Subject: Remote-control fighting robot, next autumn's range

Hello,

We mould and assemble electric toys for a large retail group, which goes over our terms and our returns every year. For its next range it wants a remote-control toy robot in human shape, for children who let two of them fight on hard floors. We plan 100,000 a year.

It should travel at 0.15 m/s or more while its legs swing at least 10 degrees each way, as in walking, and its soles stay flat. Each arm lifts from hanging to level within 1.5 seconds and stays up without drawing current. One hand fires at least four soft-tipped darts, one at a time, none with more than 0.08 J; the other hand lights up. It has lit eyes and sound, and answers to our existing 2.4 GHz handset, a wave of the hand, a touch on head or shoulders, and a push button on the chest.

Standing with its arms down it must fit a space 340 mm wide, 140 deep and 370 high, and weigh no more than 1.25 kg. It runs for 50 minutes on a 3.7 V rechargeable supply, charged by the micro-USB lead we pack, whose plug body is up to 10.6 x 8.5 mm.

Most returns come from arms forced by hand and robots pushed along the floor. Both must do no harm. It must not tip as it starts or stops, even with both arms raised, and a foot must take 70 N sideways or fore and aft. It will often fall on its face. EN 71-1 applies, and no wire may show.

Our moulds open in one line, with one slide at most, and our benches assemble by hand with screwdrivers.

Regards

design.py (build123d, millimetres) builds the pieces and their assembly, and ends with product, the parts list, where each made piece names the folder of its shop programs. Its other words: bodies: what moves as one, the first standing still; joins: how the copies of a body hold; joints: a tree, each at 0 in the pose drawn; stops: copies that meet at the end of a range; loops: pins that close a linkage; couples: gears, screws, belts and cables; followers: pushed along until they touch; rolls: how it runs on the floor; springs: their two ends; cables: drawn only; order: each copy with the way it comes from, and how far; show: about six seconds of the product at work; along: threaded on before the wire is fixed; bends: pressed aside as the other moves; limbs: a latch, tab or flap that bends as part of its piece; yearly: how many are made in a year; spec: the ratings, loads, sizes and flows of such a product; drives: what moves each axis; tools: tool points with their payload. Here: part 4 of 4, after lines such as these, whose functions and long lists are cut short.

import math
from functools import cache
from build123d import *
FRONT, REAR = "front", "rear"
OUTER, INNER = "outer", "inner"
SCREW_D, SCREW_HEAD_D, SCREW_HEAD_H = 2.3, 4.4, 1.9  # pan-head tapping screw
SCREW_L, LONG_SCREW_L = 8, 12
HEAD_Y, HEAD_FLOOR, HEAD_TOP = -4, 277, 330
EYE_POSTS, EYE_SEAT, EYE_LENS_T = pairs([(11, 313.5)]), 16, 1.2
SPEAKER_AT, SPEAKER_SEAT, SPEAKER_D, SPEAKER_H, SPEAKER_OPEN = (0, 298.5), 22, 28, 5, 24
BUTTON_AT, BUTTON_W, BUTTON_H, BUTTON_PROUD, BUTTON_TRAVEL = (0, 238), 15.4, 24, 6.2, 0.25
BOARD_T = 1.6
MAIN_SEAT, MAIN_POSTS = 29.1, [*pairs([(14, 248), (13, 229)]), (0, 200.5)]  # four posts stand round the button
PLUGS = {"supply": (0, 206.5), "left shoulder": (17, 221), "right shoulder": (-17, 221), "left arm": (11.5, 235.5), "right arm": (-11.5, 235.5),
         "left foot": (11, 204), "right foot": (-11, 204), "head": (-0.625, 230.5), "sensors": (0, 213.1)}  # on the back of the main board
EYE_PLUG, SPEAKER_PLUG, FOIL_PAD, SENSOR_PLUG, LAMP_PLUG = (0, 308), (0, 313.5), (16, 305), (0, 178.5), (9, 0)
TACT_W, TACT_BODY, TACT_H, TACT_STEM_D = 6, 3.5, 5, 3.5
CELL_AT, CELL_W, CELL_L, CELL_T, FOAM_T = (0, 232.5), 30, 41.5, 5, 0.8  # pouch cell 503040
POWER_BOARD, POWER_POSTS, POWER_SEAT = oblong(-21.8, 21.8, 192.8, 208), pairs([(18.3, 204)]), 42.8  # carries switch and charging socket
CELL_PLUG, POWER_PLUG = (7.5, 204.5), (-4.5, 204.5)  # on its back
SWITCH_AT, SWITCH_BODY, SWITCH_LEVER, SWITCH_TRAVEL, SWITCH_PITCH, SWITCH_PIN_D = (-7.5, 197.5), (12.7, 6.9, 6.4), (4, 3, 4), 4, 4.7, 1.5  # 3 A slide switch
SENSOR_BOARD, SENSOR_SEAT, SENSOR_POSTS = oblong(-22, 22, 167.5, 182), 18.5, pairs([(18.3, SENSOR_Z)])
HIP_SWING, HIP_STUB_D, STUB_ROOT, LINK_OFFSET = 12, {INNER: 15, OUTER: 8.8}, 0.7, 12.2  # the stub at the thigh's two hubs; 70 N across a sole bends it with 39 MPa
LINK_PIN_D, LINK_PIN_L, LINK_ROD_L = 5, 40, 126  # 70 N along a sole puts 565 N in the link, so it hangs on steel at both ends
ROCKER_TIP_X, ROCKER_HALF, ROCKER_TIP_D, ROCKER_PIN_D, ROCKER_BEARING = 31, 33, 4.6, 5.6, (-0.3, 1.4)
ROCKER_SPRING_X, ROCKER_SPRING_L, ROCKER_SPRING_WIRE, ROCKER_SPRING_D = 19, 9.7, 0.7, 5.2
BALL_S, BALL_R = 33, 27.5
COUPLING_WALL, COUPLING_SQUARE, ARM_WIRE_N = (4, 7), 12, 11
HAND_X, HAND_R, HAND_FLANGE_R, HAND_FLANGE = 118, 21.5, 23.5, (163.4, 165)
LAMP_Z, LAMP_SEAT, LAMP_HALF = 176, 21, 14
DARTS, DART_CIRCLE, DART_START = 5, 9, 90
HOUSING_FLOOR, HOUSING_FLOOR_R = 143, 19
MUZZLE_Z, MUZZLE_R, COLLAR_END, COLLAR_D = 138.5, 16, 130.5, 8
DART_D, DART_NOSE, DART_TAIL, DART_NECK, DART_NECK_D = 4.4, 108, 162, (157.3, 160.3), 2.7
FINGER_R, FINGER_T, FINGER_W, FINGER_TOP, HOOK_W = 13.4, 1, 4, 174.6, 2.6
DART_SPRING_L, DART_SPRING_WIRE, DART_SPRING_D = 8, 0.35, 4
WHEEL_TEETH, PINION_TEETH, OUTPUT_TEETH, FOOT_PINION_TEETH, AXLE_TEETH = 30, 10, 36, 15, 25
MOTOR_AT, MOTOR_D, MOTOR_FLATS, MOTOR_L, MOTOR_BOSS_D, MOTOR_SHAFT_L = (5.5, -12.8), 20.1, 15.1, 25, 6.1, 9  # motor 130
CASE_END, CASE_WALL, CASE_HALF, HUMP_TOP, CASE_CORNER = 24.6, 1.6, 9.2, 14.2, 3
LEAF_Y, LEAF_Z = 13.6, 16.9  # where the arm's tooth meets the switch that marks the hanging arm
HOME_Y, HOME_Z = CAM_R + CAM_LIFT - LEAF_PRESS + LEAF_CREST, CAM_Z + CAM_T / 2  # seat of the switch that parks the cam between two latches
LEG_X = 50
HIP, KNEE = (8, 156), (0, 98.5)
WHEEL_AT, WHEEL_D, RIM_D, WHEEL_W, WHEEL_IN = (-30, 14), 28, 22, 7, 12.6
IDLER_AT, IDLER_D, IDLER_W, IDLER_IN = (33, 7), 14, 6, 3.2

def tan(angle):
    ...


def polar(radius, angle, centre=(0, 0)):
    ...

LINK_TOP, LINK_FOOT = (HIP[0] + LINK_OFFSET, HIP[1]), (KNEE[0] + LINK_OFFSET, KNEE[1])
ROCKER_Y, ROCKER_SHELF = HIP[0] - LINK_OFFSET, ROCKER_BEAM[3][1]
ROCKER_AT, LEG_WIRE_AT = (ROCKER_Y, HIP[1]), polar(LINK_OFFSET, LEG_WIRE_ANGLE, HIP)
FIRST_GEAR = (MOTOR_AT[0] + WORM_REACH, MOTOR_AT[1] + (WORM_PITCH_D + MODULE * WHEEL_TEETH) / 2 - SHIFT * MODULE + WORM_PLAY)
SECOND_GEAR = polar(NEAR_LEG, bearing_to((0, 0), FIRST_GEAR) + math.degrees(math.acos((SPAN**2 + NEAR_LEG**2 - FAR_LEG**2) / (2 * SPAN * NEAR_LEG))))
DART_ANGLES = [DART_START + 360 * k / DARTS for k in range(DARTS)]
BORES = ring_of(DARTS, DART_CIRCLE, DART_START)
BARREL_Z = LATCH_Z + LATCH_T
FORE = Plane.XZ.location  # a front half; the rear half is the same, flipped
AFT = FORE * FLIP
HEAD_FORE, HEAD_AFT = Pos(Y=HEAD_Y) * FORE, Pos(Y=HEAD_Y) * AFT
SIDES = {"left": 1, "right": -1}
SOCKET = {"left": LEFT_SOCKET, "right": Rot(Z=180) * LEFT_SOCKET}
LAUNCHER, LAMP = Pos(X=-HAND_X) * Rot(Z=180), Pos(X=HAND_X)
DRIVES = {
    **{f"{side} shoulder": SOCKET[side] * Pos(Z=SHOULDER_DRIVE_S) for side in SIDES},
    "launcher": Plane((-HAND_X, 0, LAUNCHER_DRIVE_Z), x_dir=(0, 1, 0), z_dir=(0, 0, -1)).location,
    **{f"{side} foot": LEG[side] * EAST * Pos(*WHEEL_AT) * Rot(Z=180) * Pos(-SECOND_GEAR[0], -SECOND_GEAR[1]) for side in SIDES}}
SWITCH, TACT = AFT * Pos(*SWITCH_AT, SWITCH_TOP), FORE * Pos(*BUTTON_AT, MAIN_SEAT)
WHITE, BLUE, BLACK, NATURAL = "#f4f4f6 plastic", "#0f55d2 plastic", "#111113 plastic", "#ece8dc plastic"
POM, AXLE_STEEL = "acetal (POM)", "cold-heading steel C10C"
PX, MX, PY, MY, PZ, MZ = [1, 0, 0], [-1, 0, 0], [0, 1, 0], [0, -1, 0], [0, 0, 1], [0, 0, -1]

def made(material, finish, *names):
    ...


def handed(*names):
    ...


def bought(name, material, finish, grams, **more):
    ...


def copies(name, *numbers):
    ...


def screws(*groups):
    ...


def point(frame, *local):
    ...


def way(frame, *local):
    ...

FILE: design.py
def put(names, direction=None, travel=40):
    names = [names] if isinstance(names, str) else names
    return {"put": names, "from": direction, "travel": travel} if direction else {"put": names}


def group(name, *steps):
    return {"group": name, "steps": list(steps)}


def hinge(name, on, at, axis, **more):
    return {"name": name, "type": "hinge", "on": on, "moves": name, "at": at, "axis": axis, **more}


MOTOR_NAME, TACT_NAME, SWITCH_NAME = "small brushed DC motor 130, 3.7 V, 9500 rpm, 3.9 ohm, with knurled shaft and 100 nF suppressor", "tact switch PTS645, 6 x 6 x 5, 1.6 N", "slide switch SPDT, 12.7 x 6.9, 4 mm travel, lever 4, 3 A"
PIECES = {
    **made("ABS", WHITE, "Torso front", "Torso rear", "Backpack", "Head front", "Head rear", "Pelvis front", "Pelvis rear", "Launcher housing", "Barrel", "Hip housing",
           *handed("cowl front", "cowl rear", "forearm front", "forearm rear", "thigh outer", "thigh inner", "shin outer", "shin inner")),
    **made("ABS", BLUE, "Lower belly insert", "Ear cap", "Shoulder ring", "Muzzle", "Joint cap", "Thigh link", "Cell strap", *handed("sole outer", "sole inner")),
    **made("ABS", BLACK, "Upper belly insert", "Eye mask", "Gear case", "Gear cover", "Foot gear case", "Foot gear cover", "Knee guard left half", "Knee guard right half", *handed("upper arm front", "upper arm rear")),
    **made("PC", "#2f7be8 plastic", "Chest button", "Chest lens"),
    **made("PC", "#111113 clear", "Visor"), **made("PC", "#e01424 plastic", "Eye lens"), **made("PC", "#1a1012 plastic", "Sensor window"),  # the visor is smoked; the sensor window passes infrared
    **made(POM, NATURAL, "Rocker", "Worm", "Compound gear", "Output gear", "Cam gear", "Foot gear", "Axle gear", "Clutch plate", "Coupling", "Latch", "Cam", "Wheel", "Wheel clutch", "Idler", *handed("pelvis block")),
    **made("PP", "#dcd9ea plastic", "Dome"), **made("PP", BLUE, "Dart"), **made("TPE", "#c9d8ee plastic", "Dart tip"), **made("TPE", "dark grey rubber", "Tyre"),
    **made("spring steel", "steel", "Dart spring", "Rocker spring", "Clutch spring"),
    **made(AXLE_STEEL, "zinc steel", "Axle", "Idler axle"),
    **made("FR4", "green", "Main board", "Power board", "Eye board", "Sensor board", "Lamp board"),
    "Motor": bought(MOTOR_NAME, "steel", "zinc steel", 16.6), "Motor shaft": bought(MOTOR_NAME, "steel", "steel", 0.27),
    "Cell": bought("lithium polymer pouch cell 503040, 3.7 V, 600 mAh, 10 C, with 4.5 A protection board, thermistor and JST XH plug", "foil pouch, lithium polymer", "blue plastic", 13),
    "Foam tape": bought("double-sided foam tape 0.8", "foam", "white", 0.1),
    "Speaker": bought("mylar toy speaker, 28 mm, 8 ohm 0.5 W", "zinc steel", "zinc steel", 5.5),
    "Tact switch": bought(TACT_NAME, "PA6", BLACK, 0.2), "Tact plunger": bought(TACT_NAME, "PA6", BLACK, 0.03),
    "Slide switch": bought(SWITCH_NAME, "steel", "zinc steel", 1.54), "Switch lever": bought(SWITCH_NAME, POM, BLACK, 0.3),
    "Charging socket": bought("micro-USB B socket, upright, with through-hole legs, 5 V", "steel", "nickel", 0.4),
    "Leaf switch": bought("miniature leaf switch, normally open", "PA6", BLACK, 0.15), "Switch leaf": bought("miniature leaf switch, normally open", "phosphor bronze", "bronze", 0.04, flexible=True),
    **{name: bought("self-adhesive copper foil", "copper", "copper", 0.08, flexible=True) for name in ("Head foil", *handed("cowl foil"))},
    "Gear pin": {"bought": "ISO2338 2x20"}, "Output pin": {"bought": "ISO2338 2x14"}, "Foot gear pin": {"bought": "ISO2338 2x16"},
    "Link pin": {"bought": f"ISO2338 {LINK_PIN_D}x{LINK_PIN_L}"}, "Link rod": bought(f"hardened and ground steel shaft {LINK_PIN_D} x {LINK_ROD_L}", "hardened steel", "steel", 20),
    "Light sleeve": bought("black PVC sleeving 6 x 6.8", "PVC", BLACK, 0.11),
    "Clutch washer": bought("steel washer 2.6 x 9 x 0.8", "steel", "zinc steel", 0.37), "Hip washer": bought("steel washer 2.6 x 12 x 0.8", "steel", "zinc steel", 0.7),
    "Screw": {"bought": f"TAPPING {SCREW_D}x{SCREW_L}"}, "Long screw": {"bought": f"TAPPING {SCREW_D}x{LONG_SCREW_L}"}}

bodies = {"frame": ["Torso front-1"], "rocker": ["Rocker-1"], "button": ["Chest button-1", "Tact plunger-1"], "switch": ["Switch lever-1"]}
joints = [hinge("rocker", "frame", [0, *ROCKER_AT], PY),
          {"name": "button", "type": "slide", "on": "frame", "moves": "button", "at": point(TACT, 0, 0, TACT_H), "axis": PY, "range": [0, BUTTON_TRAVEL], "holds_by": ["Tact plunger-1", "Tact switch-1"]},
          {"name": "switch", "type": "slide", "on": "frame", "moves": "switch", "at": point(SWITCH, 0, 0, 0), "axis": PX, "range": [0, SWITCH_TRAVEL], "holds_by": ["Switch lever-1", "Slide switch-1"]}]
joins = [*([name, "Torso front-1", "glue"] for name in ("Chest lens-1", "Chest lens-2", "Upper belly insert-1", "Lower belly insert-1")),
         ["Visor-1", "Head front-1", "glue"], ["Eye mask-1", "Visor-1", "glue"], ["Head foil-1", "Head front-1", "glue"], ["Speaker-1", "Head rear-1", "glue"], ["Sensor window-1", "Pelvis front-1", "glue"],
         ["Foam tape-1", "Torso rear-1", "glue"], ["Cell-1", "Foam tape-1", "glue"], ["Slide switch-1", "Power board-1", "solder"], ["Charging socket-1", "Power board-1", "solder"],
         *(["Link rod-1", f"{name}-1", "press"] for name in handed("pelvis block")),
         ["Tact switch-1", "Main board-1", "solder"], *([name, "Sensor board-1", "glue"] for name in copies("Light sleeve", 1, 2))]
couples, loops, springs, stops, drives, limbs, followers, bends, order = ([] for _ in range(9))

# ---------------------------------------------------------------- the five gearboxes
for k, (name, frame) in enumerate(DRIVES.items(), 1):
    side, foot = name.split()[0], name.endswith("foot")
    carrier = f"{side} knee" if foot else "right shoulder" if name == "launcher" else "frame"
    up, down, along = way(frame, 0, 0, 1), way(frame, 0, 0, -1), way(frame, 1, 0, 0)
    if foot:
        n, output = k - 3, f"{side} wheels"
        base, lid, first, pins = f"Foot gear case-{n}", f"Foot gear cover-{n}", f"Foot gear-{n}", [f"Foot gear pin-{n}"]
        couples.append({"follows": f"{name} first gear", "drive": output, "ratio": -AXLE_TEETH / FOOT_PINION_TEETH, "between": [first, f"Axle gear-{n}"]})
        order.append(group(f"{side} axle", put(f"Axle-{n}"), put(f"Axle gear-{n}", up)))
        later = [put(f"@{side} axle", up)]
    else:
        output, last = ("cam", "Cam gear-1") if name == "launcher" else (name, f"Output gear-{k}")
        base, lid, first, second, pins = f"Gear case-{k}", f"Gear cover-{k}", f"Compound gear-{k}", f"Compound gear-{k + 3}", [*copies("Gear pin", k, k + 3), f"Output pin-{k}"]
        bodies[f"{name} second gear"] = [second]
        joints.append(hinge(f"{name} second gear", carrier, point(frame, *SECOND_GEAR), up))
        couples += [{"follows": f"{name} second gear", "drive": output, "ratio": -OUTPUT_TEETH / PINION_TEETH, "between": [second, last]},
                    {"follows": f"{name} first gear", "drive": f"{name} second gear", "ratio": -WHEEL_TEETH / PINION_TEETH, "between": [first, second]}]
        later = [put(second, up), put(last, up)]
    bodies.setdefault(carrier, []).extend([base, lid, f"Motor-{k}", *pins, *screws(f"{name} case")])
    bodies |= {f"{name} first gear": [first], f"{name} rotor": [f"Motor shaft-{k}", f"Worm-{k}"]}
    joints += [hinge(f"{name} first gear", carrier, point(frame, *FIRST_GEAR), up), hinge(f"{name} rotor", carrier, point(frame, *MOTOR_AT), along)]
    couples.append({"follows": f"{name} rotor", "drive": f"{name} first gear", "ratio": -WHEEL_TEETH, "between": [f"Worm-{k}", first]})
    joins.append([f"Worm-{k}", f"Motor shaft-{k}", "press"])
    # Reduction 50 at a foot and 324 elsewhere; the self-locking worm passes 42%, each spur stage 92%. The motor gives 3.25 mN m for
    # each ampere over 0.12. Rated and peak: a foot 0.34 and 0.61 A, a shoulder 0.46 and 0.67 A, the launcher 0.3 and 0.8 A
    rated, peak, speed = (0.014, 0.03, 750) if foot else (0.067, 0.25, 125) if name == "launcher" else (0.125, 0.205, 88)
    drives.append({"joint": output, "by": [f"Motor-{k}", f"Motor shaft-{k}"], "rated": rated, "peak": peak, "speed": speed})
    order.append(group(f"{name} motor", put([f"Motor-{k}", f"Motor shaft-{k}"]), put(f"Worm-{k}", along, 15)))
    steps = [put(base), put(pins, up), put(first, up), put(f"@{name} motor", up), *later, put(lid, up), put(screws(f"{name} case"), down)]
    if foot:
        for wheel_number, direction in ((2 * n - 1, PX), (2 * n, MX)):
            order.append(group(f"wheel {wheel_number}", put(f"Wheel-{wheel_number}"), put(f"Tyre-{wheel_number}", direction, 15)))
            steps += [put(f"@wheel {wheel_number}", direction, 15), put(f"Wheel clutch-{wheel_number}", direction, 15)]
            joins += [[f"Tyre-{wheel_number}", f"Wheel-{wheel_number}", "press"], [f"Wheel clutch-{wheel_number}", f"Axle-{n}", "press"]]
    elif name == "launcher":
        steps.append(put("Cam-1", up, 10))
    else:
        steps += [put([f"Leaf switch-{k}", f"Switch leaf-{k}"], up, 10), *(put(f"{part}-{k}", up) for part in ("Clutch plate", "Coupling", "Clutch spring", "Clutch washer")), put(screws(f"{side} clutch"), up)]
    order.append(group(f"{name} drive", *steps))

# ---------------------------------------------------------------- launcher
DART_NUMBERS = range(1, DARTS + 1)
LAUNCHER_PARTS = ["Launcher housing-1", "Muzzle-1", "Latch-1", "Barrel-1", "Leaf switch-3", "Switch leaf-3", *copies("Dart spring", *DART_NUMBERS), *screws("barrel")]
LATCH_BEND, DART_FLIGHT = 9.8, 60
joins.append(["Leaf switch-3", "Right forearm rear-1", "glue"])
bends.append(["Switch leaf-3", "Cam-1"])
bodies["right shoulder"] += LAUNCHER_PARTS
bodies["cam"] = ["Cam gear-1", "Cam-1"]
joints.append(hinge("cam", "right shoulder", point(DRIVES["launcher"], 0, 0, HUMP_TOP), MZ))  # one turn fires all five darts; it then creeps up to its switch

for k, (at, angle) in enumerate(zip(BORES, DART_ANGLES), 1):
    corners = [polar(r, angle + turn) for r in (DART_CIRCLE + 1, FINGER_R + 3) for turn in (-13, 0, 13)]
    limbs.append({"name": f"latch {k}", "of": "Latch-1", "at": point(LAUNCHER, *polar(FINGER_R + FINGER_T / 2, angle), BARREL_Z + 1), "axis": way(LAUNCHER, *polar(1, angle + 90), 0), "range": [0, LATCH_BEND],
                  "box": [[*map(min, zip(*corners)), BARREL_Z + 1], [*map(max, zip(*corners)), FINGER_TOP + 1]]})
    followers.append({"joint": f"latch {k}", "between": [f"latch {k}", "Cam-1"], "toward": -1})
    bodies[f"dart {k}"] = [f"Dart-{k}", f"Dart tip-{k}"]
    joints.append({"name": f"dart {k}", "type": "slide", "on": "right shoulder", "moves": f"dart {k}", "at": point(LAUNCHER, *at, HOUSING_FLOOR), "axis": MZ, "range": [0, DART_FLIGHT],
                   "comes_out": True, "after": {"cam": (36 - 72 * k + 72 * 3) % 360}, "holds_by": ["Latch-1", f"Dart-{k}"]})
    springs.append({"copy": f"Dart spring-{k}", "from": ["right shoulder", point(LAUNCHER, *at, DART_TAIL + DART_SPRING_L)], "to": [f"dart {k}", point(LAUNCHER, *at, DART_TAIL)]})
    joins += [[f"Dart tip-{k}", f"Dart-{k}", "overmould"], [f"Dart spring-{k}", "Barrel-1", "press"]]
    order.append(group(f"dart {k}", put(f"Dart-{k}"), put(f"Dart tip-{k}", MZ, 20)))
order += [group("cam switch", put("Right forearm rear-1"), put(["Leaf switch-3", "Switch leaf-3"], MY)),
          group("barrel", put("Barrel-1"), put(copies("Dart spring", *DART_NUMBERS), MZ)),
          group("launcher", put("Launcher housing-1"), put("Muzzle-1", MZ), put("Latch-1", PZ), put("@barrel", PZ), put(screws("barrel"), PZ), put("@launcher drive", PZ))]

# ---------------------------------------------------------------- arms and legs
ARM_RANGE = (-10, 110)  # forward from hanging
for k, (side, sign) in enumerate(SIDES.items(), 1):
    name, out, inward = side.title(), [sign, 0, 0], [-sign, 0, 0]
    arm, axis = f"{side} shoulder", way(SOCKET[side], 0, 0, 1)
    upper_front, upper_rear, cowl_front, cowl_rear, fore_front, fore_rear = (f"{name} {part} {half}-1" for part in ("upper arm", "cowl", "forearm") for half in (FRONT, REAR))
    hand = ["Dome-1", "Lamp board-1"] if side == "left" else []
    bodies.setdefault(arm, []).extend([upper_front, upper_rear, cowl_front, cowl_rear, fore_front, fore_rear, f"{name} cowl foil-1", *hand,
                                       *(f"{part}-{k}" for part in ("Shoulder ring", "Output gear", "Clutch spring", "Clutch plate", "Coupling", "Clutch washer")),
                                       *screws(*(f"{side} {part}" for part in ("clutch", "upper arm", "cowl", "forearm")))])
    joints.append(hinge(arm, "frame", point(SOCKET[side], 0, 0, 0), axis, range=sorted(-sign * angle for angle in ARM_RANGE)))
    joins += [[f"Shoulder ring-{k}", cowl_front, "glue"], [f"{name} cowl foil-1", cowl_front, "glue"], [f"Leaf switch-{k}", f"Gear cover-{k}", "glue"]]
    bends += [[f"Switch leaf-{k}", upper_front], [f"Switch leaf-{k}", upper_rear]]
    order += [group(f"{side} cowl", put(cowl_front), put(f"{name} cowl foil-1", PY)),
              group(f"{side} forearm", put(fore_front), put(hand or "@launcher", PY, 70)),
              group(f"{side} arm", put(upper_front), put(upper_rear, PY), put(screws(f"{side} upper arm"), PY), put(f"@{side} cowl", MY, 70), put(cowl_rear, PY, 70), put(screws(f"{side} cowl"), PY),
                    put(f"@{side} forearm", MY, 70), put(fore_rear if hand else "@cam switch", PY, 70), put(screws(f"{side} forearm"), PY),
                    put(f"Shoulder ring-{k}", [-v for v in axis]), put(f"@{side} shoulder drive", [-v for v in axis]))]

    thigh_in, thigh_out, shin_in, shin_out, sole_in, sole_out = (f"{name} {part} {half}-1" for part in ("thigh", "shin", "sole") for half in (INNER, OUTER))
    guard_out, guard_in = (f"Knee guard {half} half-{k}" for half in list(SIDES)[::sign])
    sole_screws, pair = copies("Long screw", 2 * k - 1, 2 * k), (2 * k - 1, 2 * k)
    bodies[f"{side} knee"] += [shin_in, shin_out, sole_in, sole_out, guard_in, guard_out, f"Link pin-{k}", f"Joint cap-{2 * k}", *sole_screws, *screws(f"{side} shin")]
    bodies |= {f"{side} hip": [thigh_in, thigh_out, f"Hip housing-{k}", f"Joint cap-{2 * k - 1}", *screws(f"{side} thigh")], f"{side} link": [f"Thigh link-{k}"],
               f"{side} wheels": [f"Axle-{k}", f"Axle gear-{k}", *copies("Wheel", *pair), *copies("Wheel clutch", *pair), *copies("Tyre", *pair)], f"{side} idlers": [f"Idler axle-{k}", *copies("Idler", *pair)]}
    x = sign * LEG_X
    # The hips have no motor: the wheels of one foot run ahead of the other. The rocker's springs centre them with 650 N mm/rad, against
    # the 400 with which the body's weight spreads them; a full stride takes 0.45 N at each foot
    joints += [hinge(f"{side} hip", "frame", [x, *HIP], PX, **({"range": [-HIP_SWING, HIP_SWING], "holds_by": "load"} if side == "left" else {})), hinge(f"{side} knee", f"{side} hip", [x, *KNEE], PX),
               hinge(f"{side} link", "frame", [x, *LINK_TOP], PX), hinge(f"{side} wheels", f"{side} knee", [x, *WHEEL_AT], PX), hinge(f"{side} idlers", f"{side} knee", [x, *IDLER_AT], PX)]
    loops += [{"between": [f"{side} link", f"{side} knee"], "at": [x, *LINK_FOOT], "axis": PX},
              {"between": [f"{side} hip", "rocker"], "type": "slot", "at": [sign * ROCKER_TIP_X, *ROCKER_AT], "axis": PX, "along": [sign * 0.35, 0.94, 0]}]
    spring_foot = [sign * ROCKER_SPRING_X, ROCKER_Y, HIP[1] + ROCKER_SHELF]
    springs.append({"copy": f"Rocker spring-{k}", "from": ["rocker", spring_foot], "to": ["frame", [*spring_foot[:2], spring_foot[2] + ROCKER_SPRING_L]]})
    # A joint cap has one spot of soft glue, and is prised off to reach the hip's screw
    joins += [[f"Axle gear-{k}", f"Axle-{k}", "press"], [f"Link pin-{k}", shin_in, "press"], [f"Joint cap-{2 * k - 1}", f"Hip housing-{k}", "glue"], [f"Joint cap-{2 * k}", shin_out, "glue"], *([idler_name, f"Idler axle-{k}", "press"] for idler_name in copies("Idler", *pair))]
    order += [group(f"{side} idlers", put(f"Idler axle-{k}"), put(f"Idler-{pair[0]}", PX), put(f"Idler-{pair[1]}", MX)),
              group(f"{side} leg", put(shin_in), put(f"Link pin-{k}", out), put(guard_in, out), put(f"@{side} foot drive", out, 60), put(thigh_in, out, 60), put(f"Thigh link-{k}", out), put(thigh_out, out),
                    put(screws(f"{side} thigh")[:-1], inward), put(f"Hip housing-{k}", out), put(screws(f"{side} thigh")[-1], out), put(guard_out, out), put(shin_out, out, 60), put(screws(f"{side} shin"), inward),
                    put(sole_in, inward, 60), put(f"@{side} idlers", out, 60), put(sole_out, out, 60), put(sole_screws, inward), put(f"Joint cap-{2 * k}", out, 10))]
stops += [{"joint": "left hip", "at": angle, "between": ["Left thigh inner-1", "Link rod-1"]} for angle in (-HIP_SWING, HIP_SWING)]

# ---------------------------------------------------------------- trunk and final assembly
order += [
    group("rocker", put("Rocker-1"), put(copies("Rocker spring", 1, 2), PZ, 10)),
    group("legs", put("Left pelvis block-1"), put("@rocker", MX, 50), put("Right pelvis block-1", MX, 50), put(screws("block"), MX), put("Link rod-1", PX, 110),
          *(step for k, (side, sign) in enumerate(SIDES.items(), 1) for step in (
              put(f"@{side} leg", [sign, 0, 0], 60), put(f"Hip washer-{k}", [sign, 0, 0], 15), put(screws(f"{side} hip"), [sign, 0, 0]), put(f"Joint cap-{2 * k - 1}", [sign, 0, 0], 10)))),
    group("main board", put("Main board-1"), put(["Tact switch-1", "Tact plunger-1"], MY, 10)),
    group("face", put("Head front-1"), put("Visor-1", PY), put("Eye mask-1", PY), put("Head foil-1", PY), put("Eye lens-1", PY), put("Eye board-1", PY), put(screws("eyes"), PY), put(copies("Ear cap", 1, 2), PY)),
    group("back of head", put("Head rear-1"), put("Speaker-1", MY)),
    group("sensor board", put("Sensor board-1"), put(copies("Light sleeve", 1, 2), MY, 15)),
    group("sensors", put("Pelvis front-1"), put("Sensor window-1", PY), put("@sensor board", PY), put(screws("sensors"), PY)),
    group("power board", put("Power board-1"), put(["Slide switch-1", "Switch lever-1"], PY, 20), put("Charging socket-1", PY, 20)),
    put("Torso front-1"), put(["Upper belly insert-1"], MY, 15), put(["Lower belly insert-1"], MY, 15), put(copies("Chest lens", 1, 2), PY, 60), put("Chest button-1", PY, 60),
    put("@main board", PY), put(screws("main board"), PY), put("@left arm", PY, 80), put("@right arm", PY, 80),
    # Face down: all front shells and the legs are laid together, the leads are laid in the open neck and waist, and the main board's nine plugs go in from above
    put("@face", MY, 60), put("@sensors", MY, 60), put("@legs", PY, 150),
    # The supply lead's free plug is drawn through the window in the back; the speaker is plugged into the eye board
    put("Torso rear-1", PY, 80), put(screws("torso"), PY), put("@back of head", PY, 60), put(screws("head"), PY), put("Pelvis rear-1", PY, 60), put(screws("pelvis"), PY),
    # Supply lead and cell are plugged into the power board before it is screwed down; no lead ties the backpack
    put("Foam tape-1", PY, 10), put("Cell-1", PY, 10), put("Cell strap-1", PY, 10), put(screws("strap"), PY),
    put("@power board", PY, 20), put(screws("power board"), PY), put("Backpack-1", PY, 20), put(screws("backpack"), PY),
    *(put(f"@dart {k}", MZ, DART_FLIGHT) for k in DART_NUMBERS)]


# ---------------------------------------------------------------- wiring
SIGNAL, MOTOR_LEAD, SUPPLY_LEAD, WIRE_BEND = 0.7, 0.8, 1, 3.2  # 30, 28 and thin-walled 24 AWG
PLUG_PITCH, SUPPLY_PITCH = 1.25, 2.5  # PicoBlade, and JST XH for 3 A
PLUG_WAYS = {"supply": 4, "left arm": 3, "right arm": 5, "head": 6, "sensors": 7, **{f"{side} {part}": ways for side in SIDES for part, ways in (("shoulder", 4), ("foot", 2))}}
HERE = Location()
EYE_BACK = EYE_SEAT - EYE_LENS_T - BOARD_T


def on(body, frame, *spots):
    return [(body, (frame * Pos(*spot)).position) for spot in spots]


def wire(d, colour, *corners):
    """A wire along straight runs between (body, point) corners, each rounded as far as its runs allow."""
    runs = [b - a for (_, a), (_, b) in zip(corners, corners[1:])]
    turns = [0, *(tan(a.get_angle(b) / 2) for a, b in zip(runs, runs[1:])), 0]
    room = [0.96 * run.length / (a + b) for run, a, b in zip(runs, turns, turns[1:])]
    stations = [(*corners[0], runs[0])]
    for k, (body, corner) in enumerate(corners[1:-1]):
        reach = min(WIRE_BEND, *room[k:k + 2]) * turns[k + 1]
        stations += [(body, corner - runs[k].normalized() * reach, runs[k]), (body, corner + runs[k + 1].normalized() * reach, runs[k + 1])]
    stations.append((*corners[-1], runs[-1]))
    return {"d": d, "finish": f"{colour} plastic", "through": [[body, [round(v, 3) for v in at], [round(v, 4) for v in heading.normalized()]] for body, at, heading in stations]}


def lane(pin, ways, pitch=0.85):
    """How far a wire or pin lies from the middle of its row."""
    return (pin - (ways + 1) / 2) * pitch


def from_plug(name, pin, rise):
    """Out of a plug on the main board, back as far as rise."""
    (x, z), pitch = PLUGS[name], SUPPLY_PITCH if name == "supply" else PLUG_PITCH
    return on("frame", HERE, *((x + lane(pin, PLUG_WAYS[name], pitch), y, z) for y in (BOARD_T - MAIN_SEAT, rise)))


def into_motor(name, body, pin, outside):
    """Through the notch in the gear case to one of the motor's terminals."""
    y, behind_cap = MOTOR_AT[1], MOTOR_AT[0] - MOTOR_L - 2.5
    return on(body, DRIVES[name], (-outside, y + lane(pin, 2), 0), (behind_cap, y + lane(pin, 2), 0), (behind_cap, y + lane(pin, 2, 12.8), 0))


def to_shoulder_motor(side, pin):
    name, y = f"{side} shoulder", MOTOR_AT[1] + lane(pin, 2)
    if side == "right":  # its notch is at the back
        return [*from_plug(name, pin, 28), *into_motor(name, "frame", pin, 28)]
    return [*from_plug(name, pin, -18), *on("frame", DRIVES[name], (-18, y, -22), (-27.05, y, -22)), *into_motor(name, "frame", pin, 27.05)]


def to_leaf_switch(side, pin):
    name, y, z = f"{side} shoulder", LEAF_Y + 1 + lane(pin - 2, 2, 1.2), HUMP_TOP + 1.3
    return [*from_plug(name, pin, 20 * SIDES[side]), *on("frame", DRIVES[name], (20, y, -14), (20, y, z), (15, y, z))]


def into_arm(side, pin):
    """Over the gearbox, in a slack loop round the clutch that pays out as the arm turns, and through the journal."""
    name, drive = f"{side} arm", DRIVES[f"{side} shoulder"]
    row, (x, y) = lane(pin, PLUG_WAYS[name]) - 10, polar(0.75, 72 * pin)
    return [*from_plug(name, pin, -10 * SIDES[side]), *on("frame", drive, (row, 18.2, -14), (row, 18.2, 16), (row, 7.5 + y, 16), (7 + x, 7 + y, 16.8 + x)),
            *on(f"{side} shoulder", drive, (5 + x, 9.9 + y, 24.3), (x, ARM_WIRE_N + y, 27.5), (x, ARM_WIRE_N + y, 37))]


def down_arm(side, pin):
    y, aside, hand = lane(1 + (pin in (2, 5)), 2, PLUG_PITCH), 0.9 * (pin > 3), HERE if side == "left" else Rot(Z=180)
    return [*into_arm(side, pin), *on(f"{side} shoulder", hand, (83, y, 252 - aside), (105 - aside, y, 238), (HAND_X - LAMP_PLUG[0] - aside, y, 220))]


def to_lamp(pin):
    return [*down_arm("left", pin), *on("left shoulder", HERE, (HAND_X - LAMP_PLUG[0], lane(pin, 2, PLUG_PITCH), LAMP_Z + BOARD_T / 2))]


def to_launcher(pin):
    y = -lane(pin, 2)
    round_elbow = on("right shoulder", HERE, (-109, y, 203.6), (y - 99, y, 203.6), (y - 99.5, y - 12, 201), (-112, y - 21, 200.8), (MOTOR_AT[1] - HAND_X - y, -27.1, 200.8))
    return [*down_arm("right", pin), *round_elbow, *into_motor("launcher", "right shoulder", pin, 27.1)]


def to_cam_switch(pin):
    y = -lane(pin - 3, 2)
    return [*down_arm("right", pin), *on("right shoulder", HERE, (-108.1, y, 204.6), (-98, y, 204.6), (-98, 10 + y, 196), (-98, 13 + y, 180),
                                         (-98.6, 16 + y, HOME_Z + 1.6), (15 - HAND_X, HOME_Y - 1.3 + y, HOME_Z + 0.6))]


def to_cowl_foil(side):
    s, forward = BALL_S + 6, -SIDES[side]
    return [*into_arm(side, 3), *on(f"{side} shoulder", SOCKET[side], (0, 8, s), (0, 29.6, s), (9 * forward, 28.6, s + 1), (18.8 * forward, 26, s + 2))]


def to_foot(side, pin):
    """Through the waist and the pelvis block's notch, down the thigh, and through the knee into the shin."""
    sign, (y, z), aside = SIDES[side], LEG_WIRE_AT, lane(pin, 2)
    x = sign * LEG_X
    return [*from_plug(f"{side} foot", pin, 0), *on("frame", HERE, (sign * 4, y + aside, 198), (sign * 4, y + aside, 177), (sign * 21, y + aside, 177), (sign * 21, y + aside, z), (sign * 28, y + aside, z)),
            *on(f"{side} hip", HERE, (x - 6 * sign, y + aside, z), (x + aside, -8, z - 7), (x + aside, -11, 94), (x + aside, 0, 86)),
            *on(f"{side} knee", HERE, (x + aside, 0, 72), (x + aside, 12, 50)), *into_motor(f"{side} foot", f"{side} knee", pin, 32)]


def on_eye_board(at, aside, *depths):
    return on("frame", HEAD_FORE, *((at[0] + aside, at[1], depth) for depth in depths))


def to_head(pin):
    x = lane(pin, 5, PLUG_PITCH)
    return [*from_plug("head", pin, -3), *on_eye_board(EYE_PLUG, x, -1, EYE_BACK)]


def to_speaker(pin):
    """With slack, so that it is plugged in while the back of the head is still 30 mm away."""
    x = lane(pin, 2, 18)
    return [*on_eye_board(SPEAKER_PLUG, lane(pin, 2, PLUG_PITCH), EYE_BACK, 5), *on("frame", HEAD_AFT, (-x, 315, 4), (-1.6 * x, 292, -4), (-x, 288, 8), (-x, SPEAKER_AT[1], 10), (-x, SPEAKER_AT[1], SPEAKER_SEAT - 3.1))]


def to_sensors(pin):
    x, z = SENSOR_PLUG[0] + lane(pin, 5, PLUG_PITCH), SENSOR_PLUG[1]
    return [*from_plug("sensors", pin + 1, -6), *on("frame", FORE, (x, z, 6), (x, z, SENSOR_SEAT - BOARD_T))]


def into_power_board(plug, pin, ways, depth):
    return on("frame", AFT, *((plug[0] + lane(pin, ways, SUPPLY_PITCH), plug[1], z) for z in (depth, POWER_SEAT)))


def to_power_board(pin):
    """Its slack lets the plug come out through the window in the back."""
    x = lane(pin, 4, SUPPLY_PITCH)
    return [*from_plug("supply", pin, -14), *on("frame", HERE, (x, -12, 224), (x, 14, 224)), *into_power_board(POWER_PLUG, 5 - pin, 4, 16)]


def from_cell(pin):
    x, end = CELL_PLUG[0] + lane(pin, 2, SUPPLY_PITCH), CELL_AT[1] - CELL_L / 2
    return [*on("frame", AFT, (x, end, 45), (x, end - 2.5, 44.5), (x, end - 2.5, 36), (x, 216, 30), (x, 216, 22)), *into_power_board(CELL_PLUG, pin, 2, 22)]


# Rails. CELL: the 3.7 V 600 mAh 10 C cell (6 A), whose protection board cuts out at 4.5 A; it plugs into the power board, and is changed
# with the backpack, the strap and that board's two screws off. +BAT: CELL through the 3 A slide switch, which cuts all drives; JST XH plugs, 3 A.
# +3V3: MCP1700 on the main board, 0.1 A. +5V: the micro-USB socket, 0.26 A into the MCP73831 charger.
# Shoulder and foot motors: a DRV8411 for each side, plugs "shoulder" and "foot" (1 A). Its sense resistors hold a shoulder to 0.67 A and a foot
# to 0.61 A, so all four starting at once, with 0.3 A of logic, light and sound, take 2.9 A; gliding takes 0.6 A. The controller reads these
# resistors in turn and stops a motor that stays at its limit for a second. It ramps the feet over half a second (0.5 m/s2); the robot would
# pitch at 1.9, or 0.75 with both arms up.
# Launcher motor (0.9 A as it starts, fired only while the other four rest): AO3400A with a flywheel diode and a 0.35 A resettable fuse, plug "right arm".
# Lamp: AO3400A, plug "left arm". Leaf switches: controller inputs, plugs "shoulder" and "right arm". Touch foils: controller inputs, plugs "arm" and "head".
# Eyes: AO3400A; speaker: PAM8302A; both by plug "head" and the eye board. Infrared emitters and receiver: controller, plug "sensors".
POLES = ((1, "red"), (2, "black"))
cables = [
    *(wire(MOTOR_LEAD, colour, *route(side, pin)) for route in (to_shoulder_motor, to_foot) for side in SIDES for pin, colour in POLES),
    *(wire(d, colour, *route(pin)) for d, route in ((SIGNAL, to_lamp), (MOTOR_LEAD, to_launcher)) for pin, colour in POLES),
    *(wire(SIGNAL, "yellow", *to_leaf_switch(side, pin)) for side in SIDES for pin in (3, 4)),
    *(wire(SIGNAL, "yellow", *to_cam_switch(pin)) for pin in (4, 5)),
    *(wire(SIGNAL, "green", *to_cowl_foil(side)) for side in SIDES),
    *(wire(SIGNAL, colour, *to_head(pin)) for pin, colour in enumerate(("red", "black", "white", "white", "green"), 1)),
    *(wire(SIGNAL, "white", *to_speaker(pin)) for pin in (1, 2)),
    wire(SIGNAL, "green", *on_eye_board(FOIL_PAD, 0, EYE_BACK, 4), *on("frame", HEAD_FORE, (15, 318.6, 4), (15, 318.6, 11), (15, 321.7, 11))),
    *(wire(SIGNAL, colour, *to_sensors(pin)) for pin, colour in enumerate(("red", "orange", "yellow", "blue", "black"), 1)),
    *(wire(SUPPLY_LEAD, colour, *from_cell(pin)) for pin, colour in POLES),
    *(wire(SUPPLY_LEAD, colour, *to_power_board(pin)) for pin, colour in enumerate(("orange", "red", "black", "yellow"), 1))]

product = {
    "name": "Cady Will remote-control combat robot",
    "yearly": 100000,
    "pieces": PIECES, "bodies": bodies, "joins": joins, "joints": joints, "stops": stops, "loops": loops, "couples": couples, "limbs": limbs, "followers": followers,
    "bends": bends, "springs": springs, "drives": drives, "cables": cables, "order": order,
    "rolls": {"along": MY, "wheels": [["left wheels", "Tyre-1"], ["right wheels", "Tyre-3"], ["left idlers", "Idler-1"], ["right idlers", "Idler-3"]]},
    "tools": [{"on": "Muzzle-1", "at": point(LAUNCHER, 0, 0, COLLAR_END), "payload_kg": 0.007}],  # five darts
    "show": [{"move": {"roll": 60, "left hip": HIP_SWING}, "seconds": 0.7}, {"move": {"roll": 120, "left hip": -HIP_SWING}, "seconds": 0.9},
             {"move": {"roll": 170, "left hip": 0, "right shoulder": 90}, "seconds": 1.2}, {"move": {"cam": 36}, "seconds": 0.5}, {"move": {"dart 3": DART_FLIGHT}, "seconds": 0.3},
             {"move": {"left shoulder": -95}, "seconds": 1.2}, {"light": True, "seconds": 0.8}, {"move": {"left shoulder": 0, "right shoulder": 20}, "seconds": 1.2}],
    "spec": {"size": [307, 124, HEAD_TOP], "grams": 1114, "volts": 3.7, "run_hours": 0.83}}
